**Hand-over after the customer visit: open-table fibre laser cutter**

The customer supplies jobbing sheet-metal shops that now buy in their blanks. He wants an open-table fibre laser cutting machine of 1 kW, complete with console, control cabinet and water chiller. He would take 150 a year.

**Work**
- Sheets of 3000 x 1500 mm, up to 600 kg. They are lowered by crane or slid on by hand from the front or a side, at no more than 1300 mm above the floor.
- Rapid travel of at least 70 m/min and acceleration of 0.7 g, because the shops cut many small contours.
- Parts that repeat within 0.1 mm.
- Two shifts a day, with no daily greasing by hand.

**Place**
- A bay 5.2 m long, 4.0 m wide and 3.1 m high for everything, moving parts included.
- An aisle in front with 3 m of clear floor. Scrap has to leave there, moved by one person.
- No more than 4 t in total.
- Hot dross, sparks and fine metal dust. Fumes go to the shop's own blower through a 200 mm hose.
- Supply: three-phase 380 V, 50 Hz, 12 kW; compressed air at 6 bar; oxygen and nitrogen from bottles behind the machine.

**Safety**
- Each shop puts the machine in its own closed laser room and issues eyewear, so no cabin is wanted round the table.
- An emergency stop must be within reach at the operator's place, at the front and at the rear. It must cut the beam at once, and nothing may restart by itself.

**Money**
- The selling price has to stay near 60,000 euros, so we need a making cost of about 35,000 euros including the laser source. He won't pay towards tooling.

How it is built, and by whom, is open.

## Design

**What the brief loads**

The sheet weighs 5.9 kN. I allow 320 kg for everything that moves lengthwise, 80 kg of it crossing the table. At 0.7 g the crossing part needs 80 x 6.9 = 550 N. The worst lengthwise case has the carriage at one end of its travel: that side then moves about 195 kg and needs 1.34 kN.

**The sheet lies still and a gantry moves**

A moving table needs twice the sheet length, 6 m, and the bay has 5.2. So a gantry runs along a fixed bed, a carriage crosses it, and a slide lifts the head. Travel is 3120 x 1600 x 152 mm between buffers. Console, cabinet and chiller stand in a row on the left.

**Racks on the long axes, a screw for the head**

A ball screw 40 mm thick and 3.3 m long whirls at 1000 rpm at most, even with both ends clamped. At 40 mm lead, 70 m/min asks for 1750 rpm, so Y gets helical racks of module 2, and X the same. A 30-tooth pinion behind a 5:1 reducer gives 40 mm a motor turn, so 2000 rpm makes 80 m/min. One size of reducer, pinion and rack section serves all three drives, which helps the cost.

- Y, each side: 7.2 N m x 5 x 0.95 / 31.8 mm = 1.07 kN rated and 3.2 kN peak, against 1.34 kN needed. At peak the reducer gives 102 N m of its 160.
- X: 4.8 N m gives 0.71 kN rated, against 550 N.
- Z: 1.27 N m on a 16 x 10 ball screw gives 0.72 kN, against some 150 N for slide and head. The screw would run back under that weight, so this motor has a brake.

Each reducer sits on a slotted plate, and screws set the mesh to 0.02 mm.

The Y rails are size 30, with two blocks a side 250 mm apart. Weight and acceleration put an estimated 4 kN on the worst block, which is rated above 30 kN. X has size 25 rails and Z size 15. The right gantry foot lies against its blocks. The left has 1 mm of room sideways until it is bolted up, so the two rails don't fight then. But each degree of warming makes the aluminium beam grow 0.02 mm more than the steel bed; the side load on the blocks has to be worked out before release.

**A welded bed, milled once**

A cast bed over 4 m long needs a large pattern that nobody pays for. Twenty-four sawn S235 tubes are welded instead: girders 200 x 300 x 10, with sills, posts, cross members and ties. Rails and racks need true seats, so flat bars are welded on with 5 mm of stock. After stress relief all are milled in one set-up, which leaves shoulders for rails and racks to lie against.

A middle cross member takes about 2.2 kN of the sheet. Over 1640 mm its 150 x 200 x 6 section sags 0.04 mm, even if all of that stands in the middle.

**The beam: cast aluminium**

A steel box of 140 x 320 x 6 would weigh 93 kg over 2.2 m and still need seats welded on. A ribbed A356 channel of the same outside size is estimated at 57 kg. At 150 a year, sand casting needs only a pattern and a core box. The back is 14 mm thick, with 24 mm lands where the feet bolt on. With 80 kg in the middle of the 1980 mm span, the two rail lips alone hold the sag to about 0.04 mm.

**Catching dross and drawing off fumes**

The sheet lies on 51 saw-toothed slats, 3 mm thick at 60 mm pitch. They sit loose in four combs and stay bare, because the beam wears them away. Steep loose caps at 55 degrees shed dross from cross members and duct.

Six hoppers lead through closed chutes into two wheeled trays, which roll out at the front. One large hopper would draw air from the whole table. Instead each hopper has its own damper into a central duct, and only the two beside the head open. The tray guides leave a 5 mm gap, so little air leaks in below.

**How each family is made**

- Covers, hoppers, duct, console and cabinet: mostly 2 mm sheet, laser-cut and folded, with no special dies. The shape keeps to straight bends, and clinch nuts give thin sheet its threads.
- Gantry feet: cut plate with the drive's seat milled in it, welded, then milled where blocks and beam seat.
- Carriage and Z pieces: mostly 6061 plate, milled, with rail shoulders and bearing seats cut in as few set-ups as possible.
- Bought: rails, racks, reducers, servos, screw, bellows, chains, head, source, chiller and electrics.

**Running past the end**

Limit switches trip 55 mm before the Y buffers and 45 mm before the X buffers. From 1.33 m/s the gantry holds 284 J, and 6.4 kN stops it in 44 mm. The carriage stops in 33. With the carriage at one end, the heavier side needs 54 of its 55 mm, so there the polyurethane buffers are part of the stop. Rotor inertia and 1.3 mm per millisecond of response come on top, so what the buffers must absorb is still to be calculated.

**Cables, fibre and oil**

Eighteen cables and hoses and an oil line pass through the Y chain, and those for the carriage go on through the X chain. The fibre must not bend tighter than 200 mm where it moves. Chain radii of 225, 280 and 210 mm leave it 213, 268 and 210 in its lanes. Where it lies still it keeps about 100 mm.

A timed pump oils all twelve guide blocks, three racks and the ball nut. Bellows cover the X and Y guides; the Y ones fold to 228 mm where 318 is left, and the X ones to 116 where 123 is left. An X buffer pressed in over 7 mm would crush them, so they must fold thinner.

**Assembly and service**

1. Weld, relieve, mill and paint the bed, then level it on eight feet and fit dampers, caps and table.
2. Fit Y rails, racks and feet, then the beam, squared and pinned.
3. Fit X guides, carriage and rack drives; set both Y meshes.
4. Build the Z axis, whose body holds the screws for the X mesh; set that mesh and hang the head.
5. Run chains, cables and hoses; fit bellows and cladding.
6. Anchor console and cabinet, wire the units and test the stops.

Lids open the rack drives with their cables in place. Side hatches reach the Y chain and the gas valves.

**Check against the brief**

- Sheet size: met, 3010 x 1510 mm between limit switches.
- 600 kg: met for a sheet laid down evenly; a dropped corner is to be tested.
- 70 m/min: met, 80. 0.7 g: met on peak thrust, also with the carriage at one end; even with the carriage in the middle it is slightly above the Y motors' rated thrust, so heating over long runs of small contours is to be calculated, rotors included, and then tested.
- 0.1 mm: to be tested. Reducer play of 3 arcmin is 0.028 mm at the rack; with the mesh that makes 0.048.
- Loading height: met, 1170 of the 1300 mm over the ball transfers. What weight these bear when a sheet is slid on is to be checked.
- Bay: missed, because the light barriers named below need floor too; length and width stay unproved until their distance is known. Without them, the machine's 4.65 m and the console's 0.52 m ahead of it make 5.17 of the 5.2 m. With console, cabinet and chiller 0.1 m further forward it would be 5.27, and the console can't go back alone, because the cabinet's door must clear its shelf. Height is met, 2.8 m with the head raised. Width comes to 3.6 m of the 4.0, again without the barriers.
- Scrap: a tray with its handle needs 2.9 m of the 3 m in front. The pull of a full one is to be tested.
- Mass: met by estimate, 3.3 of the 4 t.
- Supply: not shown. The ratings add up to 10.4 of the 12 kW, but source and drives put 3.5 + 4 / 3 = 4.8 kW on one phase, where 12 kW gives 4; ask the customer what a phase can carry. Air, gases and the 200 mm spigot connect at the rear.
- Greasing: met by the timed pump.
- Two shifts: not shown. Without the side load from warming, the worst Y block lasts 50 x (30 / 4)³ = 21,000 km; a year's distance and the drives' lives are needed.
- Stops: met at the console. The front corner, the rear cover and the rear panel have buttons too, but the machine is 2.27 m wide, so the right front and the left rear each need one more. They open the laser's interlock at once; reset alone restarts nothing. To be proved on each machine.
- Cost: not costed; it must be, against the 35,000 euros, with the beam's pattern and core box, which the customer won't pay for. The shared rack drive, sheet work without special dies and welded bed serve it.

Weak spots:
- The console would tip at about 50 N, so it depends on its floor anchors.
- The walkway between the cabinet and the gantry covers is only about 0.7 m wide, and at the left end of travel the cable guide passes over it at 2.0 m. The bay has nearly 0.4 m of width left to move the units out. But the gantry can strike anyone within its reach at 1.33 m/s, so light barriers on every open side must stop the drives through the safety relay; their distance has to be worked out from the stopping time, and may take floor beyond the bay, which the customer must be asked for. The model below doesn't have the barriers, and mustn't be released before they are in it.
- The beam is an open channel, so its twist under acceleration is to be tested.
- The laser room's door contact isn't included and must be wired into the source's interlock on site. With a closed interlock the beam could run with the door open if that were forgotten, so the interlock passes through two terminals in the cabinet that are delivered unbridged and keep the source off until the contact is wired.

design.py (build123d, millimetres) builds the pieces and their assembly, and ends with product, the parts list, where each made piece names the folder of its shop programs. Part 1 of 6:

FILE: design.py
"""Open-table fibre laser cutter, with its console, control cabinet and chiller."""

import math
from collections import namedtuple
from functools import cache

from build123d import *


RIGHT, LEFT, BACK, FRONT, UP, DOWN = (1, 0, 0), (-1, 0, 0), (0, 1, 0), (0, -1, 0), (0, 0, 1), (0, 0, -1)
SIDES = (1, -1)
ON_BASE = (Align.CENTER, Align.CENTER, Align.MIN)
HANGING = (Align.CENTER, Align.CENTER, Align.MAX)

# ---------------------------------------------------------------- screws

PITCH = {3: 0.5, 4: 0.7, 5: 0.8, 6: 1.0, 8: 1.25, 10: 1.5, 12: 1.75, 24: 3.0}
CLEARANCE = {3: 3.4, 4: 4.5, 5: 5.5, 6: 6.6, 8: 9, 12: 13.5}
COUNTERBORE = {4: 7.5, 5: 9.5, 6: 11, 8: 14}
CAP_HEAD = {3: 5.5, 4: 7, 5: 8.5, 6: 10, 8: 13, 12: 18}
BUTTON_HEAD = {5: (9.5, 2.75), 8: (14, 4.4)}
CLINCH_HOLE = 6.4  # for the M5 nuts that give thin sheet its threads
ANCHOR, ANCHOR_HIGH, ANCHOR_NUT = 8, 58, 6.8  # wedge anchors hold console and cabinet to the floor
WASHER = 1.6  # ISO 7089, M8
# Screws of the rails, racks, drives and everything that rides on the gantry go in with thread locker.

# A set of like screws: the points where their heads bear, and the way the heads face.
Screws = namedtuple("Screws", "d length way points")


def grid(xs, ys, zs):
    return [(x, y, z) for x in xs for y in ys for z in zs]


def row(count, pitch, centre=0):
    return [centre + (k - (count - 1) / 2) * pitch for k in range(count)]


def bolt_square(circle, z, x=0, y=0):
    return grid(row(2, circle / math.sqrt(2), x), row(2, circle / math.sqrt(2), y), [z])


def cover_screws(way, points):
    return Screws(5, 10, way, points)


# ---------------------------------------------------------------- bed

SHEET, PANEL_BEND = 2, 6  # all covers; inside radius of the long ones
EDGE_BREAK = 0.3  # brushed off every cut edge of a blank before it is folded and coated; the edges are drawn square
HALF_WIDTH, LENGTH = 1135, 4550
SKIRT_Z, DECK_Z = 130, 1155
WORK_WIDTH, WORK_LENGTH, WORK_Y = 1500, 3000, 1930  # WORK_Y: middle of the table
X_OVERTRAVEL, Y_OVERTRAVEL, TRIP = 50, 60, 5  # beyond the work area: to the buffers, and to where the limit switches trip

Tube = namedtuple("Tube", "w h wall r")
GIRDER, SILL, POST = Tube(200, 300, 10, 15), Tube(200, 150, 6, 12), Tube(150, 150, 6, 12)
CROSS, TIE, EDGE = Tube(150, 200, 6, 12), Tube(150, 100, 5, 10), Tube(50, 50, 5, 6)
BED_FRONT, BED_REAR, GIRDER_X, GIRDER_TOP, SILL_Z, CROSS_TOP = 300, 4460, 920, 1000, 225, 940
BED_LENGTH, BED_Y = BED_REAR - BED_FRONT, (BED_FRONT + BED_REAR) / 2
SILL_TOP, SILL_BOTTOM = SILL_Z + SILL.h / 2, SILL_Z - SILL.h / 2
BED_INSIDE = GIRDER_X - GIRDER.w / 2
POST_LENGTH = GIRDER_TOP - GIRDER.h - SILL_TOP
BAY = 1030
STATIONS = [BED_FRONT + CROSS.w / 2 + k * BAY for k in range(4)] + [BED_REAR - CROSS.w / 2]
BAYS = [y + BAY / 2 for y in STATIONS[:3]]
VENT = 7  # lets the air out of tubes that are welded shut
END_PLATE = 10
EARTH_LUG, EARTH_LUG_LONG, EARTH_WASHER = 1, 24, 0.7
EARTH_SCREW = Screws(6, 16, LEFT, [(-GIRDER_X - SILL.w / 2 - EARTH_LUG - EARTH_WASHER, 960, SILL_Z)])

FEET_X, FEET_Y = 890, row(4, 1280, BED_Y - 20)
PAD, PAD_THICK, NUT_PLATE, NUT_PLATE_THICK = 150, 15, 100, 25
STUD_THREAD, STUD_COLLAR, STUD_COLLAR_HIGH, STUD_PILOT, STUD_PILOT_LONG, STUD_LENGTH = 24, 38, 30, 20, 12, 160
STUD_RELIEF = (19.6, 7)
LIFTING_PAD, LIFTING_Y, EYE_THREAD = (70, 100, 25), (STATIONS[1], STATIONS[3]), 24  # for four DIN 580 eye bolts

HOPPER_TOP, HOPPER_FLOOR, HOPPER_SHEET, HOPPER_FOOT, HOPPER_OUTLET = 915, 520, 3, (380, 420), (320, 390)
HOPPER_GAP = 2  # between the end plates of two hoppers, over the duct: both seat on the duct's sides first
CAP_SLOPE, CAP_SHEET, DUCT_EAVE, CROSS_EAVE = 55, 3, 180, 82  # the ridges over duct and cross members
TRAY_X, TRAY_Y, TRAY_LENGTH, TRAY_WIDTH, TRAY_FLOOR, TRAY_DEPTH, TRAY_SHEET = 345, 1830, 2700, 420, 12, 105, 3
TRAY_FRONT, TRAY_RIM, TRAY_GAP = TRAY_Y - TRAY_LENGTH / 2, TRAY_FLOOR + TRAY_DEPTH, 5
GUIDE_TOP, GUIDE_DEEP, GUIDE_FLARE, CHUTE = TRAY_RIM + TRAY_GAP + SHEET, 36, (25, 70), (330, 400)
HANDLE, HANDLE_THICK, HANDLE_BEND, HANDLE_WIDE, HANDLE_REACH, HANDLE_FOOT = 20, 5, 8, 180, 170, 70
WHEEL, WHEEL_STUD, WHEELS_Y = 80, 14, row(2, 1800)
DUCT_WIDTH, DUCT_DEPTH, DUCT_TOP = 280, 230, CROSS_TOP - CROSS.h
DUCT_FRONT, DUCT_REAR, SPIGOT, SPIGOT_LENGTH = 500, 4430, 200, 160
DUCT_Z, DAMPER_Z, DAMPER, INTAKE = DUCT_TOP - DUCT_DEPTH / 2, 645, (400, 160), (340, 100)
CYLINDER_DOWN, CYLINDER_OUT, CYLINDER_LONG = 66, 14, 200
DAMPER_SCREWS = cover_screws(UP, grid(row(2, DAMPER[0] - 30), [0], [4]))

SLAT_TIP, SLAT_HIGH, SLAT_THICK, SLAT_PITCH, SLAT_TOOTH, TOOTH_DEPTH = 1165, 70, 3, 60, 30, 20
SLATS_Y = row(WORK_LENGTH // SLAT_PITCH + 1, SLAT_PITCH, WORK_Y)
SLAT_LENGTH = WORK_WIDTH - 6
COMBS_X, COMB_THICK, COMB_TOP, COMB_BOTTOM, COMB_LENGTH, COMB_FOOT = (-700, -240, 240, 700), 6, 1135, 985, 3050, 100
EDGE_TOP, EDGE_X, TABLE_ENDS = 1140, WORK_WIDTH / 2 + EDGE.w / 2, row(2, 3110, WORK_Y)
EDGE_LENGTH = TABLE_ENDS[1] - TABLE_ENDS[0] + EDGE.w
SHIELD_THICK = 12
SIDE_BALLS, FRONT_BALLS = (-1145, -690, -345, 0, 345, 690, 1145), row(4, 330)
BALL_SCREWS = cover_screws(UP, grid(row(2, 56), [0], [2]))

# ---------------------------------------------------------------- guides, racks and drives

# Profile rail and block: rail width, height, hole pitch, screw, its length and counterbore; block width, height, length, hole spacing, thread depth.
Guide = namedtuple("Guide", "w h pitch screw screw_length sunk block_w block_h block_l holes tapped")
Y_GUIDE = Guide(28, 26, 80, 8, 25, 12, 60, 45, 97, 40, 10)  # HG30
X_GUIDE = Guide(23, 22, 60, 6, 25, 9, 48, 40, 84, 35, 8)  # HG25
Z_GUIDE = Guide(15, 15, 60, 4, 20, 5, 34, 28, 61, 26, 5)  # HG15
Y_RAIL, X_RAIL, Z_RAIL = 3560, 1840, 400
GUIDE_PLAY, OIL_FITTING = 0.04, 8

MODULE, TEETH, PINION_LEAD, REDUCTION = 2, 30, 200, 5  # 200 mm a pinion turn, 40 mm a motor turn
PINION_R, RACK_PITCH, PRESSURE_ANGLE = PINION_LEAD / (2 * math.pi), PINION_LEAD / TEETH, 21.1
RACK, RACK_HOLE_PITCH, RACK_HOLE_BACK, BACKLASH = 24, 180, 8, 0.005  # off each flank: 0.02 in the mesh
RACK_TO_PINION = RACK - MODULE + PINION_R  # from the rack's back to the pinion's axis
Y_RACK, X_RACK = 3200, 1720  # cut and drilled to order
RACK_BELOW = 70  # from the reducer's face down to the rack's seat
REDUCER_FRAME, REDUCER_PILOT, REDUCER_CIRCLE, REDUCER_LONG, SHAFT = 90, 80, 100, 150, 22
MOTOR_FRAME, MOTOR_PILOT, MOTOR_CIRCLE, MOTOR_SHAFT_LONG = 130, 110, 145, 55
Y_MOTOR_LONG, X_MOTOR_LONG, ENCODER_LONG, SOCKET_LONG = 180, 155, 30, 16
REDUCER_SCREWS = Screws(6, 25, UP, bolt_square(REDUCER_CIRCLE, 12))
MOTOR_SCREWS = Screws(8, 25, UP, bolt_square(MOTOR_CIRCLE, REDUCER_LONG + 12))
PINION_HUB, PINION_TOP, PINION_BOTTOM, END_WASHER = 42, -22, 1 - RACK_BELOW, (9, 30, 4)
PINION_SCREW = Screws(8, 20, DOWN, [(0, 0, PINION_BOTTOM - END_WASHER[2])])


def rail_screws(guide, length):
    return Screws(guide.screw, guide.screw_length, UP, grid(row(length // guide.pitch + 1, guide.pitch), [0], [guide.h - guide.sunk]))


def rack_screws(length):
    return Screws(6, 30, UP, grid(row(round(length / RACK_HOLE_PITCH), RACK_HOLE_PITCH), [RACK_HOLE_BACK], [RACK - 7]))


# ---------------------------------------------------------------- Y axis; a gantry foot's origin lies over its rail, in the beam's back face, on top of the blocks

SEAT_STOCK = 5  # milled off the seats and the uprights once they are welded and stress-relieved; what stays of it is their shoulder
Y_RAIL_X, Y_RAIL_Y, RAIL_SEAT = 985, 2380, (40, 25)
Y_RACK_X, Y_RACK_Y, RACK_SEAT, RACK_SHOULDER = 836, 2490, (30, 40), 11
SEATS, RAIL_SEAT_LENGTH, RACK_SEAT_LENGTH = 3, 15 * Y_GUIDE.pitch, 6 * RACK_HOLE_PITCH  # each seat is three bars, welded on end to end and milled as one
BEAM_BACK, BEAM_Z = 2410, 1490
FOOT = (Y_RAIL_X, BEAM_BACK, GIRDER_TOP + RAIL_SEAT[1] + Y_GUIDE.block_h)
FOOT_INNER, FOOT_OUTER, FOOT_FRONT, FOOT_REAR = -171, 45, -205, 195
FOOT_UNDER, FOOT_TOP, DRIVE_SEAT = -3, 27, 25  # the plate's rolled faces, and the milled seat in its top
FOOT_MIDDLE = (FOOT_UNDER + FOOT_TOP) / 2
Y_BLOCKS = (-130, 120)
Y_PINION = (Y_RACK_X + RACK_TO_PINION - Y_RAIL_X, 100)
DRIVE_PLATE, DRIVE_PLATE_SLOT = (130, 144, 15), 5
DRIVE_SEAT_SIZE = (DRIVE_PLATE[0] + DRIVE_PLATE_SLOT + 1, DRIVE_PLATE[1] + 2)
UPRIGHT_THICK, UPRIGHT_PAD, UPRIGHT_TOP, GUSSET_X, GUSSET_THICK, GUSSET_TOP = 20, 280, 525, 38, 10, 330
BEAM_MIDDLE = BEAM_Z - FOOT[2]
Y_BLOCK_SCREWS = Screws(8, 35, UP, [p for y in Y_BLOCKS for p in grid(row(2, Y_GUIDE.holes), row(2, Y_GUIDE.holes, y), [FOOT_TOP])])
DRIVE_PLATE_SCREWS = Screws(8, 35, UP, grid(row(2, 90), row(2, 120), [WASHER]))
JACK_SCREW = Screws(6, 80, RIGHT, [(Y_PINION[0] + DRIVE_PLATE[0] / 2 + 80, 65, DRIVE_SEAT + 10)])
BEAM_BOLTS = Screws(12, 40, BACK, grid(row(2, 160, 5), [UPRIGHT_THICK], row(2, 150, BEAM_MIDDLE)))
DOWEL, DOWEL_LONG, DOWELS = 10, 40, grid([5], [UPRIGHT_THICK], row(2, 150, BEAM_MIDDLE))
SWITCH_WAY = (5, UPRIGHT_THICK, BEAM_MIDDLE)  # the X switch's lead goes through beam and upright here
UPRIGHT_CLAMPS = Screws(8, 30, BACK, [(x, UPRIGHT_THICK, z) for x, z in ((-145, 255), (130, 255), (10, 60))])  # hold the foot on the mill's fixture
OIL_BLOCK, Y_OIL_BLOCK, Y_OIL_HOLE = (70, 24, 16), (85, UPRIGHT_THICK, 200), (Y_RACK_X + RACK - MODULE - Y_RAIL_X, 184)
OIL_BLOCK_SCREWS = Screws(5, 25, UP, grid(row(2, 56), [0], OIL_BLOCK[2:]))
OIL_PORTS = grid(row(4, 11), row(2, 12), OIL_BLOCK[2:])

COVER_X, COVER_INNER, COVER_FRONT, COVER_TOP, COVER_UNDER = 155, 20, -240, 650, 230
COVER_STEP_Y, COVER_STEP_Z, COVER_SHOULDER_Y, COVER_HEEL_Y, COVER_HEEL_Z = 4, 530, 150, 205, 95
COVER_RETURN = 64
MOTOR_LID, MOTOR_LID_RIM = (326, 296), 20
MOTOR_LID_SCREWS = cover_screws(UP, grid(row(2, MOTOR_LID[0] - MOTOR_LID_RIM), row(2, MOTOR_LID[1] - 60), [SHEET]))
END_COVER_SCREWS = cover_screws(RIGHT, grid([COVER_X], [UPRIGHT_THICK / 2], [150, 330, 500]))
FOOT_COVER_SCREWS = [cover_screws(way, grid([-112, 10], [y], [FOOT_MIDDLE])) for way, y in ((FRONT, FOOT_FRONT - SHEET), (BACK, FOOT_REAR + SHEET))]
RISER = (79, 85)  # where the cables pass the top of a motor cover
PORT, SMALL_PORT, PORT_CORNER = (100, 70), (60, 36), 15  # cable holes with grommets

# A bellows opens to 1.5 x PLEAT a pleat, three quarters of its cloth, and closes to 2 x FABRIC a pleat.
PLEAT, FABRIC, END_FRAME, FRAME_NUT = 30, 1.4, 2, 6
Y_BELLOWS_X, Y_BELLOWS_WIDTH, Y_BELLOWS_TOP, Y_BELLOWS_SKIRT, Y_PLEATS = 957, 290, 1140, 65, 80
Y_BELLOWS_HOLES, Y_BELLOWS_HOLES_Z = row(2, 174, Y_BELLOWS_X), (1098, 1151)  # at the bed's end, and at the gantry
Y_BELLOWS_SPANS = ((BED_FRONT, BEAM_BACK + FOOT_FRONT - SHEET), (BEAM_BACK + FOOT_REAR + SHEET, BED_REAR))

BUFFER, BUFFER_LONG, BUFFER_STUD = 40, 40, 8
SWITCH, SWITCH_PITCH, SWITCH_LONG, SWITCH_NUT, SWITCH_GAP = 12, 1, 45, 6, 4
HOLDER, HOLDER_SHEET, HOLDER_SLOT, HOLDER_DOWN = (116, 26, 38), 3, (91, 22), 26  # long, wide, high; its slot's place and travel; how far under the switch's face
HOLDER_SCREWS = Screws(5, 12, LEFT, grid([-HOLDER_SHEET], [0], [15, 29]))
Y_STOP, Y_STOP_X, Y_STOP_HIGH = (75, 100, 12, 95), 905, 80  # angle: foot, upright, wall, length
Y_HOLDER = (34, FOOT[2] + FOOT_UNDER - SWITCH_GAP - HOLDER_DOWN - GIRDER_TOP)  # y and z on a stop: its switch looks up at the foot plate, between pinion and blocks

# ---------------------------------------------------------------- beam; its origin lies in the middle of its back, z toward the rails

BEAM_LENGTH, BEAM_HIGH, BEAM_DEEP, BEAM_WALL, BEAM_LIP, BEAM_LIP_DEEP = 2200, 320, 140, 14, 40, 28
BEAM_SHOULDER, BEAM_RIB, BEAM_RIB_DEEP, BEAM_PAD, BEAM_OPENING = 3, 12, 110, 24, 150
BEAM_BAY, BEAM_DRAFT, BEAM_FILLET, BEAM_STOCK = 286, 1.5, 6, 4
BEAM_LAND, BEAM_LAND_LONG, BEAM_LAND_FLANK = 48, 200, 30  # the back is BEAM_PAD thick only on a land under each row of the feet's bolts
BEAM_PARTING, BEAM_MOUTH, BEAM_SLOPE = BEAM_DEEP + BEAM_SHOULDER + BEAM_STOCK, BEAM_HIGH - 2 * BEAM_LIP, 2 * math.tan(math.radians(BEAM_DRAFT))
X_RAILS = row(2, BEAM_HIGH - BEAM_LIP)
X_RACK_BACK = BEAM_DEEP - 2
X_STOP = (50, 65, 8, 300)  # angle: foot, upright, wall, length
X_STOP_HIGH, X_HOLDER = 45, (50, X_GUIDE.block_h - SWITCH_GAP - HOLDER_DOWN)  # its switch looks at the back of the carriage plate
X_STOP_SCREWS = Screws(8, 25, UP, grid([20], X_RAILS, [X_STOP[2]]))
X_TRAY_LENGTH, X_TRAY_SHEET = 1600, 3
X_TRAY_LANE, X_TRAY_TIES, TIE_SPAN, TIE_SLOT = 60, row(7, 260), 24, (10, 4)  # the leads to the right foot are tied down midway between housing and chain
X_TRAY_SCREWS = Screws(6, 16, BACK, grid(row(6, BEAM_BAY), [X_TRAY_SHEET], [100]))

# ---------------------------------------------------------------- carriage; its origin lies on the X blocks, level with the beam's middle

CARRIAGE = (-60, BEAM_BACK - BEAM_DEEP - X_GUIDE.block_h, BEAM_Z)
WING, WING_BOTTOM, WING_TOP, CARRIAGE_THICK, BODY_HALF = 110, -168, 178, 25, 80
X_BLOCKS = row(2, 130)
MOTOR_PLATE_TOP, MOTOR_PLATE_THICK, MOTOR_PLATE_SLOT = BEAM_HIGH / 2 + RACK_BELOW, 20, 3
X_PINION_Y = X_GUIDE.block_h + BEAM_DEEP - X_RACK_BACK + RACK_TO_PINION
X_BLOCK_SCREWS = Screws(6, 25, FRONT, [p for x in X_BLOCKS for z in X_RAILS for p in grid(row(2, X_GUIDE.holes, x), [-18], row(2, X_GUIDE.holes, z))])
MOTOR_PLATE_SCREWS = Screws(8, 35, UP, grid(row(4, 40), [-12], [MOTOR_PLATE_TOP + WASHER]))
DRAW_SCREWS = Screws(6, 30, FRONT, grid(row(2, 74), [-42], [MOTOR_PLATE_TOP - MOTOR_PLATE_THICK / 2]))
X_OIL_BLOCK, OIL_WAY = (0, 34, MOTOR_PLATE_TOP), 12  # OIL_WAY: a hole for up to four lines
X_OIL_WAY = (0, (X_GUIDE.block_h - X_GUIDE.h) / 2, MOTOR_PLATE_TOP)

BODY_FRONT, BODY_BOTTOM, BODY_TOP, CHANNEL, CHANNEL_DEEP = -80, -158, 278, 54, 20
BODY_POCKETS, BODY_POCKET = row(3, 132, (BODY_BOTTOM + BODY_TOP) / 2), (44, 118, 25)
BODY_SCREWS = Screws(8, 35, FRONT, grid(row(2, 74), [-42], [-70, 10, 90]))
Z_RAILS, Z_RAIL_Z, Z_BLOCKS, Z_SHOULDER = row(2, 110), 70, (10, 150), 2.5
SLIDE_BACK, SLIDE_THICK, SLIDE_HALF, SLIDE_BOTTOM, SLIDE_TOP = BODY_FRONT - Z_GUIDE.block_h, 15, 75, -64, 196
SLIDE_FRONT = SLIDE_BACK - SLIDE_THICK
Z_OIL_BLOCK = (0, SLIDE_FRONT, sum(Z_BLOCKS) / 2)
SCREW, SCREW_LEAD, SCREW_Y = 16, 10, SLIDE_BACK + 22
NUT, NUT_FLANGE, NUT_HOUSING, NUT_Z = 28, 48, (50, 44, 50), 120  # SFU1610; NUT_Z: top of its housing
TOP_PLATE, BOTTOM_PLATE, PLATES_FRONT = 22, 15, -128
THRUST_BEARING, TAIL_BEARING = (12, 28, 8), (10, 26, 8)  # bore, outside, width
THRUST_SEAT, TAIL_SEAT, JOURNAL_OVER = THRUST_BEARING[1] + 0.01, TAIL_BEARING[1] - 0.02, 0.01  # H7, N7 and k5
TAIL_FLOAT, CAP_GAP = 0.5, 0.6  # room under the tail bearing; and under the cap's flange, for the 0 to -0.5 on the width of a matched pair
THRUST_Z, TAIL_Z, SHOULDER = BODY_TOP + 4, BODY_BOTTOM - 9, 4.5
MOUNT_Z, MOUNT, MOUNT_LONG, MOUNT_BORE, COUPLING, COUPLING_LONG = BODY_TOP + TOP_PLATE, 84, 70, 44, 32, 42
COUPLING_Z, MOUNT_RECESS, MOUNT_SOCKET = MOUNT_Z + 14, 4, 10
CAP, CAP_THICK, CAP_Z = 50, 5, MOUNT_Z + CAP_GAP
CAP_SPIGOT = CAP_Z - THRUST_Z - 2 * THRUST_BEARING[2]
CAP_SCREWS = Screws(4, 16, UP, bolt_square(38, CAP_THICK))
Z_MOTOR_FRAME, Z_MOTOR_PILOT, Z_MOTOR_CIRCLE, Z_MOTOR_SHAFT, Z_MOTOR_LONG = 60, 50, 70, 14, 135
Z_PAD, Z_SWITCH, Z_STOPS_X, Z_STOPS_Y = 12, (32, 20, 8), 48, SLIDE_BACK - SLIDE_THICK / 2  # each switch trips before the slide meets the pad beside it
Z_SWITCH_HOLES = grid([16], row(2, 11), [5])
Z_PAD_STUDS = [Screws(5, 10, way, [(-Z_STOPS_X, Z_STOPS_Y, z)]) for way, z in ((UP, BODY_BOTTOM), (DOWN, BODY_TOP))]
END_HOLES = [(s * x, y) for s in SIDES for x, y in ((64, -38), (40, -64))]
PIN, PIN_LONG, END_PINS = 6, 24, [(s * 40, -38) for s in SIDES]  # dowels that put both bearing plates in line
TOP_PLATE_SCREWS = Screws(6, 25, UP, [(x, y, MOUNT_Z - 9) for x, y in END_HOLES])
BOTTOM_PLATE_SCREWS = Screws(6, 20, DOWN, [(x, y, BODY_BOTTOM - 8) for x, y in END_HOLES])
Z_MOTOR_SCREWS = Screws(5, 90, UP, bolt_square(Z_MOTOR_CIRCLE, MOUNT_Z + MOUNT_LONG + 8, 0, SCREW_Y))
Z_SWITCH_SCREWS = [Screws(3, 12, way, [(Z_STOPS_X + x, Z_STOPS_Y + y, end + way[2] * z) for x, y, z in Z_SWITCH_HOLES]) for way, end in ((UP, BODY_BOTTOM), (DOWN, BODY_TOP))]
Z_BLOCK_SCREWS = Screws(4, 12, FRONT, [p for x in Z_RAILS for z in Z_BLOCKS for p in grid(row(2, Z_GUIDE.holes, x), [SLIDE_BACK - 7.5], row(2, Z_GUIDE.holes, z))])
NUT_SCREWS = Screws(5, 20, UP, bolt_square(38, NUT_Z + 10, 0, SCREW_Y))
NUT_HOUSING_SCREWS = Screws(5, 16, FRONT, grid(row(2, 37), [SLIDE_BACK - 8], [NUT_Z - 42, NUT_Z - 26]))
BRACKET, BRACKET_LONG = Tube(120, 100, 8, 4), 120
BRACKET_FRONT = SLIDE_FRONT - BRACKET.h
SLIDE_EARTH = Screws(6, 16, RIGHT, [(BRACKET.w / 2 + EARTH_LUG + EARTH_WASHER, BRACKET_FRONT + 30, 20)])  # the height sensor measures against the machine's earth
BRACKET_SCREWS = Screws(6, 20, FRONT, grid(row(2, 40), [SLIDE_FRONT - BRACKET.wall], row(2, 80, SLIDE_BOTTOM + BRACKET_LONG / 2)))
HEAD, HEAD_PLATE, HEAD_Y, NOZZLE_Z = 77, 12, BRACKET_FRONT - 52, -252
HEAD_SCREWS = Screws(6, 20, FRONT, grid(row(2, 92), [BRACKET_FRONT - HEAD_PLATE], [-50, 30]))
MAST_SHEET, MAST_WIDTH = 8, 90
MAST_SCREWS = Screws(5, 20, FRONT, grid(row(2, 40), [SLIDE_FRONT - MAST_SHEET], [120, 150]))

HOOD_HALF, HOOD_FRONT, HOOD_REAR, HOOD_TOP = BODY_HALF + SHEET, -350, -46, 805
HOOD_CHIN, HOOD_HEEL_Y, HOOD_HEEL_Z, HOOD_RETURN, HOOD_ARC = 35, -140, -178, 50, 460
HOUSING_REAR, HOUSING_BOTTOM, TUNNEL_REAR, TUNNEL_BOTTOM = 220, 200, 412, 355
MOTOR_PLATE_REAR = HOUSING_REAR - SHEET
HOUSING_SCREWS = Screws(8, 16, BACK, grid(row(2, 120), [HOUSING_REAR], [MOTOR_PLATE_TOP - MOTOR_PLATE_THICK / 2]))  # hold its back to the motor plate
HOUSING_INLET, OIL_HOLE = (140, 620), (60, 63)  # y, z and x, y
HOUSING_LID, HOUSING_LID_AT = (261, 565), (85.5, 520.5)  # covers the right wall over the bellows
HOUSING_LID_SCREWS = cover_screws(RIGHT, grid([HOOD_HALF + SHEET], row(2, HOUSING_LID[0] - 22, HOUSING_LID_AT[0]), row(3, 210, 540)))
CABLE_GUIDE, CABLE_GUIDE_ROOM, INLET_RUN = 90, 20, 90  # its width, its distance from the bundle's middle, and the straight before the inlet
X_BELLOWS_FRONT, X_BELLOWS_TOP, X_BELLOWS_BOTTOM, X_BELLOWS_REAR, X_PLEATS = -57, 216, -184, 200, 40
GUARD_Z = 166  # bellows and housing come down to here behind the rack, just over the chain's tray
X_BELLOWS_END = Y_RAIL_X + COVER_INNER
X_BELLOWS_TABS = [(-66, -110), (-66, 70), (40, 223), (130, 223)]  # y, z at the carriage
X_BELLOWS_LUGS = [(-17, -110), (-17, 90), (130, 177)]  # y, z at the beam's end
HOOD_SCREW = cover_screws(RIGHT, [(HOOD_HALF, -60, 268)])
X_BELLOWS_SCREWS = Screws(5, 16, RIGHT, [(HOOD_HALF + END_FRAME, y, z) for y, z in X_BELLOWS_TABS])
X_LUG_SCREWS = cover_screws(LEFT, [(COVER_INNER - END_FRAME, CARRIAGE[1] + y - BEAM_BACK, BEAM_MIDDLE + z) for y, z in X_BELLOWS_LUGS])


NOZZLE = (CARRIAGE[0], CARRIAGE[1] + HEAD_Y, CARRIAGE[2] + NOZZLE_Z)
X_RANGE = [s * (WORK_WIDTH / 2 + X_OVERTRAVEL) - NOZZLE[0] for s in (-1, 1)]
Y_RANGE = [WORK_Y + s * (WORK_LENGTH / 2 + Y_OVERTRAVEL) - NOZZLE[1] for s in (-1, 1)]
Z_RANGE = [BODY_BOTTOM + Z_PAD - SLIDE_BOTTOM, BODY_TOP - Z_PAD - SLIDE_TOP]  # the lower switch and pad lie just under the slats' tips, so that the nozzle reaches thin sheet
X_STOP_X = WORK_WIDTH / 2 + X_OVERTRAVEL + WING + BUFFER_LONG
Y_STOPS_Y = (Y_BELLOWS_SPANS[0][1] + Y_RANGE[0] - BUFFER_LONG, Y_BELLOWS_SPANS[1][0] + Y_RANGE[1] + BUFFER_LONG)
X_SWITCH_OUT, Y_SWITCH_OUT = BUFFER_LONG + X_OVERTRAVEL - TRIP, BUFFER_LONG + SHEET + Y_OVERTRAVEL - TRIP  # from the face of a stop

# ---------------------------------------------------------------- energy chains

# Bend radius, section, link pitch, lengths of the moving and the fixed run, and the face (1 outer, -1 inner) by which each end is screwed on.
Chain = namedtuple("Chain", "radius w h pitch moving fixed faces")
Y_CHAIN = Chain(225, 76, 54, 66, 830, 830, (1, 1))
X_CHAIN = Chain(280, 140, 80, 100, 470, 700, (1, 1))
Z_CHAIN = Chain(210, 100, 50, 66, 385, 295, (-1, 1))
CHAIN_BAR, CHAIN_CHEEK, CHAIN_END = 6, 5, 25
Y_LOOP, X_LOOP = (-1064, 1590, 735), (-45, 2560, 1970)
Z_LOOP = (0, HEAD_Y + Z_CHAIN.radius, 1035)  # on the carriage
Y_TRAY = (600, 2460)
ARM_SHEET = 3
FIBRE_BEND = 115  # of the bundle where it lies still, so that the fibre keeps about 100 mm; in the chains it keeps 200


def chain_holes(chain, end):
    """The two screws inside the moving (0) or fixed (1) end, which hold it to a sheet."""
    run, face = (1, -1)[end], chain.faces[end]
    return Screws(5, 16 if face < 0 else 12, (0, -run * face, 0), grid([CHAIN_END - (chain.moving, chain.fixed)[end]], [run * (chain.radius + face * (chain.h / 2 - CHAIN_BAR))], row(2, chain.w / 2 - 8)))


# ---------------------------------------------------------------- cladding

PROW, RECESS, CHAMFER_Z = (815, -55), (570, 210), 1058  # x, y of the corner housing's point and of the recess
FASCIA = [(RECESS[1], DECK_Z - SHEET), (152, 1124), (100, 1025), (190, 548)]  # y, z
BAND = Tube(25, 100, 5, 3)
BAND_Z = FASCIA[3][1] - BAND.h / 2
PANEL_POST, PANEL_POST_LONG, PANEL_POSTS_X = 40, BED_FRONT - RECESS[1] - SHEET, row(2, 900)
APRON_SCREWS = Screws(8, 16, FRONT, grid(PANEL_POSTS_X, [RECESS[1]], [SILL_Z]))
BAND_SCREWS = cover_screws(BACK, grid(row(3, 450), [RECESS[1] + SHEET], [BAND_Z]))
FASCIA_SCREWS = cover_screws(UP, grid(row(3, 440), [RECESS[1] + 24], [DECK_Z]))
FRONT_DECK_SCREWS = cover_screws(UP, grid(row(2, 2 * Y_BELLOWS_X), [BED_FRONT - END_PLATE / 2], [DECK_Z]))
OILER, OILER_CUTOUT, OILER_Z = (232, 245), (196, 210), 767
OILER_SCREWS = cover_screws(UP, grid(row(2, 216), row(2, 228), [4]))

SIDE_FRONT, SIDE_FLANGE, REVEAL, RED_WIDTH, RED_LEG, RED_LAP = BED_FRONT + 2.5, 30, 13, 120, 55, 42
WINDOW = [(510, SKIRT_Z), (570, 450), (3900, 780), (4030, SKIRT_Z)]  # y, z
STANCHION, STANCHION_BEND, STANCHION_LAP = (12, 40), 24, 80
STANCHION_X = HALF_WIDTH - REVEAL - SHEET - STANCHION[0] / 2
HATCH_SEAM, HATCH_GAP = (WINDOW[0][0] + WINDOW[3][0]) / 2, 3
STANCHIONS_Y = (640, 1405, HATCH_SEAM, 2865, 3465, 3800, 4420)
SIDE_SCREWS = cover_screws(UP, grid([STANCHION_X - HALF_WIDTH], STANCHIONS_Y[:2] + STANCHIONS_Y[3:], [DECK_Z]))
STANCHION_HOLES, STANCHION_PAIR, STANCHION_PAIR_Z = (480, 555, 640, 700, 760, 792), row(2, 22), 290  # one pattern serves every place along the window
RED_SCREWS = cover_screws(RIGHT, [(-REVEAL, y, z) for y, z in zip(STANCHIONS_Y, STANCHION_HOLES)])
FRONT_HATCH_SCREWS = cover_screws(RIGHT, [(-REVEAL, y + STANCHION_PAIR[y < HATCH_SEAM], STANCHION_PAIR_Z) for y in STANCHIONS_Y[:3]])
REAR_HATCH_SCREWS = cover_screws(RIGHT, [(-REVEAL, y + STANCHION_PAIR[1], STANCHION_PAIR_Z) for y in STANCHIONS_Y[2:6]] + grid([-REVEAL], STANCHIONS_Y[4:6], STANCHION_HOLES[1:2]))

REAR_WINGS, REAR_DECK_FRONT = 4200, TABLE_ENDS[1] - EDGE.w / 2 - SHEET
REAR_PANEL_SCREWS = Screws(8, 16, BACK, grid(PANEL_POSTS_X, [LENGTH], [SILL_Z, CROSS_TOP - CROSS.h / 2]))
REAR_DECK_SCREWS = cover_screws(UP, grid(row(2, 2 * Y_BELLOWS_X), [BED_REAR + END_PLATE / 2], [DECK_Z]))
REAR_LIP_SCREWS = cover_screws(UP, grid(row(3, 600), [LENGTH - 18], [DECK_Z]))
TABLE_END_SCREWS = cover_screws(FRONT, grid(row(3, 470), [REAR_DECK_FRONT], [EDGE_TOP - EDGE.h / 2]))
DECK_RIB, DECK_RIBS_X = (5, 50), row(6, 296)
STOP_BUTTON, STOP_THREAD = (685, 3770, DECK_Z), 22
FRONT_STOP, REAR_STOP = (-HALF_WIDTH, 150, 980), (950, LENGTH, 1050)  # two more, clear of the gantry's sweep
VALVES, VALVE_PLATE = (-GIRDER_X - POST.w / 2, STATIONS[2], 385), (110, 140, 8)
VALVE_SCREWS = cover_screws(UP, grid(row(2, 80), row(2, 116), [VALVE_PLATE[2] + 4]))

# ---------------------------------------------------------------- control cabinet; its origin lies on the floor, under the middle of its front

CABINET, CABINET_DEEP, CABINET_HALF, CABINET_HIGH, JAMB, LINTEL = (-1866, 581, 0), 425, 356, 1640, 50, 80
DOOR_HALF, DOOR_MARGIN, DOOR_DEEP = 320, 63, 18
DOOR_BOTTOM, DOOR_TOP = DOOR_MARGIN, CABINET_HIGH - DOOR_MARGIN
DOOR_TAB, DOOR_TAB_Y = (40, 12), 100
HINGE, HINGE_LONG, HINGES_Z = 12, 36, (260, 1380)
HINGE_X, HINGE_Y = 14, DOOR_HALF + HINGE / 2
LOCK_Y, LOCK_MARGIN, LOCK_THREAD = 40, 112, 16
LOCKS_Z = (CABINET_HIGH - LOCK_MARGIN, LOCK_MARGIN)
CABINET_ANCHORS = grid(row(2, 345, -CABINET_DEEP / 2), row(2, 656), [SHEET])
MAIN_SWITCH, MAIN_SWITCH_AT = (60, 70, 66), (-130, CABINET_HALF, 1180)
FAN, FAN_SIZE, FAN_CUTOUT = (-200, -CABINET_HALF, 553), (360, 322), (292, 270)
FAN_SCREWS = cover_screws(UP, grid(row(2, 330), row(2, 296), [4]))
ENTRY_X, ENTRY_Y, ENTRY_Z = -210, 260, 47  # cable holes in the cabinet's far side and back
GLAND, GLAND_AT, MAINS_D = 32, (-CABINET_DEEP, 325, 150), 18
FLOOR_Y, FLOOR_COVER, FLOOR_COVER_AT = 1140, (700, 124, 55), (-1610, 1147, 0)  # where the cables cross to the machine
PLATE_X, PLATE_HALF, PLATE_BOTTOM, PLATE_TOP, PLATE_THICK = -395, 295, 620, 1555, 3
PLATE_RAIL, PLATE_RAIL_BOTTOM, PLATE_RAILS_Y = (25, 16), PLATE_BOTTOM - 60, row(2, 550)
CABINET_EARTH = Screws(6, 16, RIGHT, [(PLATE_X - PLATE_THICK + EARTH_LUG + EARTH_WASHER, PLATE_RAILS_Y[1], PLATE_BOTTOM - 30)])
PLATE_SCREWS = cover_screws(RIGHT, grid([PLATE_X], PLATE_RAILS_Y, [PLATE_BOTTOM + 20, PLATE_TOP - 20]))
WIRE_DUCTS, WIRE_DUCT, WIRE_RISER_Y = (720, 1000, 1320), 60, 258
WIRE_DUCT_SCREWS = cover_screws(RIGHT, grid([PLATE_X + 2], [-250, 200], WIRE_DUCTS))
# What is screwed to the mounting plate: width, height, depth, and the places (y, z) of its copies
Unit = namedtuple("Unit", "w h d places")
UNITS = {
    "Breaker bank": Unit(160, 90, 70, [(140, 1460)]),
    "Contactor": Unit(55, 85, 95, [(25, 1460), (-35, 1460)]),
    "Safety relay": Unit(45, 100, 110, [(-92, 1460)]),
    "Mains filter": Unit(50, 90, 40, [(-148, 1460)]),
    "Power supply": Unit(100, 130, 45, [(-232, 1460)]),
    "Servo drive": Unit(80, 170, 180, [(170, 1180), (70, 1180), (-30, 1180)]),
    "Z servo drive": Unit(45, 150, 140, [(-115, 1180)]),
    "Height controller": Unit(110, 170, 50, [(-220, 1180)]),
    "Door terminals": Unit(36, 60, 45, [(156, 860)]),
}
BOARD, BOARD_AT, STANDOFF = (290, 130, 1.6), (-60, 860), 12
TERMINAL_HIGH, TERMINAL_ROW = 8, BOARD[1] / 2 - 8
LIMITS, AXES = ("Y1_MIN", "Y1_MAX", "Y2_MIN", "Y2_MAX", "X_MIN", "X_MAX"), ("Y1", "Y2", "X")
BOARD_PORTS = {  # x and y of the middle of each terminal and socket
    **{name: (x, -TERMINAL_ROW) for name, x in zip(LIMITS, row(6, 15, -88))},
    **{name: (x, -TERMINAL_ROW) for name, x in zip(("STOP", "HEIGHT", "SOURCE", "GAS", "DAMPERS", "OILER"), row(6, 27, 52))},
    **{name: (x, TERMINAL_ROW) for name, x in zip(AXES, row(3, 44, 4))}, "SUPPLY": (-122, TERMINAL_ROW), "CARD": (4, 18)}
BOARD_HOLES = grid(row(2, BOARD[0] - 12), row(2, BOARD[1] - 12), [0]) + grid(row(5, 54, -2), [12 - TERMINAL_ROW], [0]) + [(BOARD_PORTS[axis][0], TERMINAL_ROW - 15, 0) for axis in AXES]
SOCKET_HOLES = [(x, TERMINAL_ROW, 0) for axis in AXES for x in row(2, 33.3, BOARD_PORTS[axis][0])]  # D-sub, 15 pins
SOURCE, SOURCE_AT = (380, 482, 177), (-220, -55, SHEET)  # 4 U of a 19 inch rack

# ---------------------------------------------------------------- console and chiller; origins as for the cabinet

CONSOLE, CONSOLE_HALF, CONSOLE_DEEP, CONSOLE_FOOT, PLINTH_TOP = (-1790, -321, 0), 256, 332, 10, 85
CONSOLE_LEAN, FACE_LENGTH, FACE_CORNER, RIM, TOE_RADIUS, TOE = 5, 1736, 30, 55, 50, 85
RIM_SEAT = 6  # along the leaning face: where the rim is welded to the plinth's sides
BACK_EAVE, BACK_RIDGE = 1472, 1600
SHELF_TOP, SHELF_FRONT, SHELF_DEEP, SHELF_BLEND, KEYBOARD = 1112, 80, 60, 40, (110, 380)
BEZEL, SCREEN, SCREEN_UP = (376, 506, 12), (290, 372), 1405  # SCREEN_UP: along the leaning face
KEYBOARD_PORT_UP, MONITOR_DEEP = SHELF_TOP - PLINTH_TOP - 28, 32
BEZEL_SCREWS = cover_screws(DOWN, grid(row(2, 336), row(2, 420, SCREEN_UP), [-2 * SHEET]))
RIM_SCREWS = cover_screws(RIGHT, grid([CONSOLE_HALF], [120, 760, 1400], [-RIM + 10]))
CONSOLE_BUTTONS_X, CONSOLE_ENTRY = (25, -40), (180, 55)  # stop and reset on the shelf's far cheek; y and z of the cable hole
BASE, BASE_X = (236, 490, 25), -168
BASE_TOP = CONSOLE_FOOT + SHEET + BASE[2]
BASE_SCREWS = Screws(8, 16, DOWN, grid([BASE_X], row(2, 300), [CONSOLE_FOOT]))
CONSOLE_EARTH = Screws(6, 16, UP, [(-255, CONSOLE_ENTRY[0] + 18, BASE_TOP + EARTH_LUG + EARTH_WASHER)])
PLINTH_BOND, BACK_BOND = [Screws(6, 16, LEFT, [(x, 100, z)]) for x, z in ((-CONSOLE_DEEP, 62), (SHEET - CONSOLE_DEEP, 130))]  # earth bolts on bare metal
CONSOLE_ANCHORS = grid((-265, -105), row(2, 448), [BASE_TOP])
KEYBOARD_SCREWS = cover_screws(UP, grid([0], row(2, KEYBOARD[1] + 24), [2]))
COMPUTER, COMPUTER_X = (170, 360, 300), -200
COMPUTER_SCREWS = cover_screws(UP, grid([0], row(2, COMPUTER[1] + 24), [2]))
CHILLER, CHILLER_DEEP, CHILLER_HALF, CHILLER_HIGH, CHILLER_POST, CHILLER_BAND, CASTOR = (-1850, 1418, 0), 540, 206, 1338, 32, 62, 100
CHILLER_DISPLAY, CHILLER_DISPLAY_Z, OILER_DISPLAY, OILER_DISPLAY_AT = (124, 128), 1120, (96, 68), (-40, 36)


# ================================================================ features

def spots(way, points):
    return [Plane(origin=p, z_dir=way).location for p in points]


def moved(screws, place):
    """The same set of screws, seen from the frame in which `place` is given."""
    way = (place * Pos(screws.way)).position - place.position
    return screws._replace(way=tuple(way), points=[tuple((place * Pos(p)).position) for p in screws.points])


def handed(screws, side, origin=(0, 0, 0)):
    """A set that is given on the right, about `origin`, on either side of the machine."""
    flip = lambda v: (side * v[0], v[1], v[2])
    return screws._replace(way=flip(screws.way), points=[flip(tuple(Vector(p) + origin)) for p in screws.points])


def block(x0, x1, y0, y1, z0, z1, mode=Mode.ADD):
    with Locations(((x0 + x1) / 2, (y0 + y1) / 2, (z0 + z1) / 2)):
        Box(abs(x1 - x0), abs(y1 - y0), abs(z1 - z0), mode=mode)


def barrel(d, z0, z1, x=0, y=0, mode=Mode.ADD):
    with Locations((x, y, z0)):
        Cylinder(d / 2, z1 - z0, align=ON_BASE, mode=mode)


def bores(way, points, d, depth):
    with Locations(*spots(way, points)):
        Cylinder(d / 2, depth, align=HANGING, mode=Mode.SUBTRACT)


def clear(*sets):
    for s in sets:
        bores(s.way, s.points, CLEARANCE[s.d], s.length + 2)


def counterbore(*sets):
    for s in sets:
        clear(s)
        bores(-Vector(s.way), s.points, COUNTERBORE[s.d], 45)


def tap(*sets, spare=2):
    """Thread to `spare` past the screw's tip, and the tap drill three pitches further."""
    for s in sets:
        bores(s.way, s.points, s.d, s.length + spare)
        bores(s.way, s.points, core(s.d), s.length + spare + 3 * PITCH[s.d])


def clinch(*sets):
    for s in sets:
        bores(s.way, s.points, CLINCH_HOLE, s.length)


def core(d):
    return round(d - PITCH[d] + 0.01, 1)


def slots(screws, travel, angle):
    with Locations(*[Pos(p) * Rot(0, 0, angle) for p in screws.points]):
        with BuildSketch(mode=Mode.PRIVATE) as slot:
            SlotCenterToCenter(travel, CLEARANCE[screws.d])
        add(Solid.extrude(slot.face(), (0, 0, -screws.length)), mode=Mode.SUBTRACT)


def plate(plane, outline, thickness, radius=0, mode=Mode.ADD):
    """An outline on a plane, with rounded corners, extruded along the plane's normal."""
    with BuildSketch(mode=Mode.PRIVATE) as sketch:
        Polygon(*outline, align=None)
        if radius:
            fillet(sketch.vertices(), radius)
    extrude(plane.location * sketch.sketch, thickness, dir=plane.z_dir, mode=mode)


def rectangle(w, h, u=0, v=0):
    return [(u - w / 2, v - h / 2), (u + w / 2, v - h / 2), (u + w / 2, v + h / 2), (u - w / 2, v + h / 2)]


def window(plane, w, h, u=0, v=0, radius=4, depth=6):
    plate(plane.offset(-depth), rectangle(w, h, u, v), 2 * depth, radius, Mode.SUBTRACT)


def port(plane, size=PORT):
    window(plane, *size, radius=PORT_CORNER)


def tube(plane, section, length):
    """A hollow section, centred on the plane."""
    plate(plane.offset(-length / 2), rectangle(section.w, section.h), length, section.r)
    plate(plane.offset(-length / 2), rectangle(section.w - 2 * section.wall, section.h - 2 * section.wall), length, max(section.r - section.wall, 0), Mode.SUBTRACT)


def angle_bar(foot, upright, wall, length):
    """An angle along y with its heel on the origin."""
    plate(Plane.XZ.offset(-length / 2), [(0, 0), (foot, 0), (foot, wall), (wall, wall), (wall, upright), (0, upright)], length)


def lead_in(part, z, d, size=0.5):
    """Chamfers the round edges of that diameter which lie at height z."""
    chamfer([e for e in part.edges().filter_by(GeomType.CIRCLE) if abs(e.radius - d / 2) < 1e-3 and abs(e.arc_center.Z - z) < 1e-3], size)


def strip(a, b, reach):
    """The flange that stands on the edge from a to b."""
    a, b = Vector(a), Vector(b)
    return [a, b, b + reach, a + reach]


def fold(faces, metal, t=SHEET, r=None):
    """Sheet metal from the sharp-cornered faces of its skin; `metal` is the side of the first face on which the sheet lies.
    Each face is bent from the first one before it with which it shares an edge. Other shared edges are open corners."""
    r = r or t
    faces = [[Vector(p) for p in face] for face in faces]
    turning = [sum((a.cross(b) for a, b in zip(f, f[1:] + f[:1])), Vector()).normalized() for f in faces]
    edges = [[(a, (b - a).normalized(), (b - a).length) for a, b in zip(f, f[1:] + f[:1])] for f in faces]
    inward = [[n.cross(e) for _, e, _ in es] for n, es in zip(turning, edges)]
    normals = [turning[0] * math.copysign(1, turning[0].dot(Vector(metal)))]
    setback, bends = [[0] * len(f) for f in faces], []
    for j in range(1, len(faces)):
        for i, k, m in ((i, k, m) for i in range(j) for k in range(len(faces[i])) for m in range(len(faces[j]))):
            (a, e, long), (b, f, other) = edges[i][k], edges[j][m]
            ends = sorted(((b - a).dot(e), (b + f * other - a).dot(e)))
            if e.cross(f).length > 1e-6 or e.cross(b - a).length > 1e-3 or min(ends[1], long) - max(ends[0], 0) < 1:
                continue
            onward, leg = -inward[i][k], inward[j][m]
            turn = math.atan2(leg.dot(normals[i]), leg.dot(onward))
            if len(normals) == j:
                normals.append(normals[i] * math.cos(turn) - onward * math.sin(turn))
                setback[i][k] = setback[j][m] = (r + t * (turn > 0)) * math.tan(abs(turn) / 2)
                bends.append((i, k, j, m, turn))
            else:
                setback[i][k] = setback[j][m] = t * math.tan(max(turn, 0) / 2) + 0.2
    flats = []
    for f, ways, backs in zip(faces, inward, setback):
        flats.append([])
        for k, corner in enumerate(f):
            u, v, cos = ways[k - 1], ways[k], ways[k - 1].dot(ways[k])
            flats[-1].append(corner + (u * (backs[k - 1] - cos * backs[k]) + v * (backs[k] - cos * backs[k - 1])) / (1 - cos * cos))
    solids = [Solid.extrude(Face(Wire.make_polygon(f)), n * t) for f, n in zip(flats, normals)]
    for i, k, j, m, turn in bends:
        a, e, n = flats[i][k], edges[i][k][1], normals[i]
        spans = [sorted((flats[p][(q + step) % len(flats[p])] - a).dot(e) for step in (0, 1)) for p, q in ((i, k), (j, m))]
        start, end = a + e * max(s[0] for s in spans), a + e * min(s[1] for s in spans)
        axis = Axis(start + n * (r + t if turn > 0 else -r), n.cross(inward[i][k]) * math.copysign(1, turn))
        solids.append(Solid.revolve(Face(Wire.make_polygon(strip(start, end, n * t))), abs(math.degrees(turn)), axis))
    add(solids[0].fuse(*solids[1:], tol=1e-5))


def pan(outline, reach, sides, t=SHEET, r=None):
    """A flat face with flanges on the listed edges."""
    fold([outline] + [strip(outline[k], outline[(k + 1) % len(outline)], Vector(reach)) for k in sides], reach, t, r)


def level(w, h, z, x=0, y=0):
    return [(u, v, z) for u, v in rectangle(w, h, x, y)]

def between(a, b, u):
    """Height of the line from a to b at u."""
    return a[1] + (b[1] - a[1]) * (u - a[0]) / (b[0] - a[0])


# ================================================================ bed: a welded frame of tube

def make_girder():
    with BuildPart() as part:
        tube(Plane.XZ, GIRDER, BED_LENGTH)
        bores(UP, grid([0], [y - BED_Y for y in LIFTING_Y], [GIRDER.h / 2]), EYE_THREAD + 1, GIRDER.wall)  # for the eye bolts' tips; they vent it too
    return part.part


def make_sill():
    with BuildPart() as part:
        tube(Plane.XZ, SILL, BED_LENGTH)
        bores(DOWN, grid(row(2, 2 * (GIRDER_X - FEET_X)), [y - BED_Y for y in FEET_Y], [-SILL.h / 2]), STUD_THREAD + 1, SILL.wall)
        tap(moved(EARTH_SCREW, Pos(GIRDER_X, -BED_Y, -SILL_Z)))
    return part.part


def make_post():
    with BuildPart() as part:
        tube(Plane.XY, POST, POST_LENGTH)
        bores(BACK, [(0, POST.h / 2, 0)], VENT, POST.wall)
    return part.part


def make_cross_member():
    with BuildPart() as part:
        tube(Plane.YZ, CROSS, 2 * BED_INSIDE)
        bores(DOWN, [(BED_INSIDE / 2, 0, -CROSS.h / 2)], VENT, CROSS.wall)
    return part.part


def make_tie():
    with BuildPart() as part:
        tube(Plane.YZ, TIE, 2 * BED_INSIDE)
        bores(DOWN, [(0, 0, -TIE.h / 2)], VENT, TIE.wall)
    return part.part


def make_end_plate():
    """Closes girder and sill, and carries a bellows and the deck. The origin is on the floor, under the girder's middle."""
    inner, outer, wing = -GIRDER.w / 2 - 10, GIRDER.w / 2 + 10, Y_BELLOWS_X + Y_BELLOWS_WIDTH / 2 - GIRDER_X
    bottom, top = SILL_BOTTOM - 10, DECK_Z - SHEET
    with BuildPart() as part:
        plate(Plane.XZ.offset(-END_PLATE / 2), [(inner, bottom), (outer, bottom), (outer, GIRDER_TOP), (wing, GIRDER_TOP + 70), (wing, top), (inner, top)], END_PLATE, 5)
        bores(BACK, [(x - GIRDER_X, END_PLATE / 2, Y_BELLOWS_HOLES_Z[0]) for x in Y_BELLOWS_HOLES], CLEARANCE[5], END_PLATE)
        tap(cover_screws(UP, [(Y_BELLOWS_X - GIRDER_X, 0, DECK_Z)]))
    return part.part


def make_rail_seat():
    """The rail lies against a shoulder on its outer side, +y."""
    half, wide = RAIL_SEAT_LENGTH / 2, RAIL_SEAT[0] / 2
    with BuildPart() as part:
        block(-half, half, -wide, wide, -RAIL_SEAT[1], SEAT_STOCK)
        block(-half, half, -wide, Y_GUIDE.w / 2, 0, SEAT_STOCK, Mode.SUBTRACT)
        tap(rail_screws(Y_GUIDE, RAIL_SEAT_LENGTH - Y_GUIDE.pitch))
    return part.part


def make_rack_seat():
    """The rack's back lies against a shoulder, which takes the pinion's push."""
    half = RACK_SEAT_LENGTH / 2
    with BuildPart() as part:
        block(-half, half, -RACK_SHOULDER, RACK_SEAT[0] - RACK_SHOULDER, -RACK_SEAT[1], SEAT_STOCK)
        block(-half, half, 0, RACK_SEAT[0], 0, SEAT_STOCK, Mode.SUBTRACT)
        tap(rack_screws(RACK_SEAT_LENGTH))
    return part.part


def make_lifting_pad():
    """Takes an eye bolt once the Y bellows are pushed back; the slings rise inside the cladding."""
    with BuildPart() as part:
        plate(Plane.XY, rectangle(*LIFTING_PAD[:2]), LIFTING_PAD[2], 8)
        barrel(EYE_THREAD, 0, LIFTING_PAD[2], mode=Mode.SUBTRACT)
    return part.part


def make_nut_plate():
    with BuildPart() as part:
        plate(Plane.XY, rectangle(NUT_PLATE, NUT_PLATE), NUT_PLATE_THICK, 8)
        barrel(STUD_THREAD, 0, NUT_PLATE_THICK, mode=Mode.SUBTRACT)
    return part.part


def make_levelling_stud():
    """Its collar stands on the pad; a tommy bar turns it."""
    neck, relief = STUD_RELIEF[0] / 2, STUD_COLLAR_HIGH + STUD_RELIEF[1]
    with BuildPart() as part:
        with BuildSketch(Plane.XZ):
            Polygon((0, -STUD_PILOT_LONG), (STUD_PILOT / 2 - 1, -STUD_PILOT_LONG), (STUD_PILOT / 2, 1 - STUD_PILOT_LONG), (STUD_PILOT / 2, 0), (STUD_COLLAR / 2, 0),
                    (STUD_COLLAR / 2, STUD_COLLAR_HIGH), (neck, STUD_COLLAR_HIGH), (neck, relief), (STUD_THREAD / 2, relief),
                    (STUD_THREAD / 2, STUD_LENGTH - 2), (STUD_THREAD / 2 - 2, STUD_LENGTH), (0, STUD_LENGTH), align=None)
        revolve(axis=Axis.Z)
        bores(RIGHT, [(STUD_COLLAR / 2, 0, STUD_COLLAR_HIGH / 2)], 12.5, STUD_COLLAR)
    return part.part


def make_floor_pad():
    with BuildPart() as part:
        plate(Plane.XY, rectangle(PAD, PAD), PAD_THICK, 10)
        barrel(STUD_PILOT + 0.6, 0, PAD_THICK, mode=Mode.SUBTRACT)
    return part.part


def hopper_half(z):
    """Half of a hopper's length at that height."""
    return between((HOPPER_FLOOR, HOPPER_FOOT[1] / 2), (HOPPER_TOP, (BAY - CROSS.w) / 2), z)


def make_hopper():
    """Three sloping plates round the chute's mouth; the duct's side is the fourth, and the end plates reach over the duct. The origin is under the duct's middle."""
    inner, depth = DUCT_WIDTH / 2, HOPPER_TOP - HOPPER_FLOOR
    mouth, floor = level(BED_INSIDE - inner, BAY - CROSS.w, depth, (BED_INSIDE + inner) / 2), level(*HOPPER_FOOT, 0, inner + HOPPER_FOOT[0] / 2)
    on_end = lambda s, x, z: (x, s * hopper_half(z), z - HOPPER_FLOOR)
    wing = lambda s: [on_end(s, HOPPER_GAP / 2, HOPPER_TOP), on_end(s, HOPPER_GAP / 2, DUCT_TOP + 0.3), on_end(s, inner, DUCT_TOP + 0.3)]
    with BuildPart() as part:
        fold([floor, [floor[0], floor[1], mouth[1], *wing(-1)], [floor[1], floor[2], mouth[2], mouth[1]], [floor[3], floor[2], mouth[2], *wing(1)]], UP, HOPPER_SHEET)
        window(Plane.XY, *HOPPER_OUTLET, TRAY_X, radius=20)
        for s in SIDES:  # notches for the dampers' air and wire, under the duct cap's eave
            window(Plane(on_end(s, inner, DAMPER_Z - CYLINDER_DOWN), x_dir=RIGHT, z_dir=(0, s * depth, floor[2][1] - mouth[2][1])), 60, 30, radius=8)
    return part.part


def ridge(apex, edge):
    """Two slopes that meet in a ridge along y; `edge` is the outline of each as (distance from the ridge in plan, y)."""
    slope = math.tan(math.radians(CAP_SLOPE))
    fold([[(s * x, y, apex - x * slope) for x, y in edge] for s in SIDES], UP, CAP_SHEET)


def make_duct_cap():
    """Lies loose astride the duct, between a hopper's end plates. It sheds dross, and its eaves cover the dampers with their hose and wire."""
    slope, shoulder = math.tan(math.radians(CAP_SLOPE)), 25
    apex = DUCT_TOP + DUCT_WIDTH / 2 * slope
    end = [(x, round(hopper_half(apex - max(x, shoulder) * slope)) - 6) for x in (0, shoulder, DUCT_EAVE)]
    with BuildPart() as part:
        ridge(apex, end + [(x, -y) for x, y in end[::-1]])
    return part.part


def make_cross_cap():
    """Lies loose on a cross member's round corners and keeps beam and dross off it. Its slots hold the combs' feet."""
    angle, half = math.radians(CAP_SLOPE), WORK_WIDTH / 2 - 2
    apex = CROSS_TOP - CROSS.r + CROSS.r / math.cos(angle) + (CROSS.w / 2 - CROSS.r) * math.tan(angle)
    with BuildPart() as part:
        ridge(apex, [(0, -half), (CROSS_EAVE, -half), (CROSS_EAVE, half), (0, half)])
        for s in SIDES:
            slope = Plane((0, 0, apex), x_dir=(s * math.cos(angle), 0, -math.sin(angle)), z_dir=(s * math.sin(angle), 0, math.cos(angle)))
            for x in COMBS_X:
                window(slope, 2 * round(COMB_FOOT / 2 / math.cos(angle) + 4), COMB_THICK + 0.8, 0, x, 0)
    return part.part


def make_chute_half():
    """Two of them make the closed chute from a hopper down to the tray's guide. The origin is on the floor, under the chute's middle."""
    x, y = CHUTE[0] / 2, CHUTE[1] / 2
    plan = [(SHEET - x, y), (x, y), (x, -y)]
    with BuildPart() as part:
        fold([strip((*a, GUIDE_TOP), (*b, GUIDE_TOP), (0, 0, HOPPER_FLOOR - GUIDE_TOP)) for a, b in zip(plan, plan[1:])], FRONT)
    return part.part


def make_tray_guide():
    """Hangs on three chutes and shuts a tray from above. Its sides, flared in front, guide the tray; its rear flange stops it."""
    half, rear = TRAY_WIDTH / 2 + TRAY_GAP + SHEET, TRAY_LENGTH / 2 + SHEET + 0.5
    front, down, relief = -TRAY_LENGTH / 2, (0, 0, -GUIDE_DEEP), 2 * PANEL_BEND
    top = [(x, y, GUIDE_TOP) for x, y in ((-half, front), (half, front), (half, rear), (-half, rear))]
    side = [(rear, 0), (front, 0), (front, relief), (front - relief, relief), (front - relief, GUIDE_DEEP), (rear, GUIDE_DEEP)]
    sides = [[(s * half, y, GUIDE_TOP - z) for y, z in side] for s in SIDES]
    flares = [strip(*face[3:5], (s * GUIDE_FLARE[0], -GUIDE_FLARE[1], 0)) for face, s in zip(sides, SIDES)]
    with BuildPart() as part:
        fold([top, strip(top[2], top[3], down), *sides, *flares], DOWN, r=PANEL_BEND)
        for y in BAYS:
            window(Plane.XY.offset(GUIDE_TOP), *[size - 2 * SHEET for size in CHUTE], 0, y - TRAY_Y, 2)
    return part.part


def wheel_places():
    return [place for s in SIDES for place in spots((s, 0, 0), grid([s * TRAY_WIDTH / 2], WHEELS_Y, [WHEEL / 2]))]


def make_scrap_tray():
    """Stands on its wheels under a row of hoppers, and rolls out under the apron."""
    with BuildPart() as part:
        pan(level(TRAY_WIDTH, TRAY_LENGTH, TRAY_FLOOR), (0, 0, TRAY_DEPTH), (0, 2, 1, 3), TRAY_SHEET, PANEL_BEND)
        with Locations(*wheel_places()):
            Cylinder(CLEARANCE[8] / 2, TRAY_SHEET, align=HANGING, mode=Mode.SUBTRACT)
    return part.part
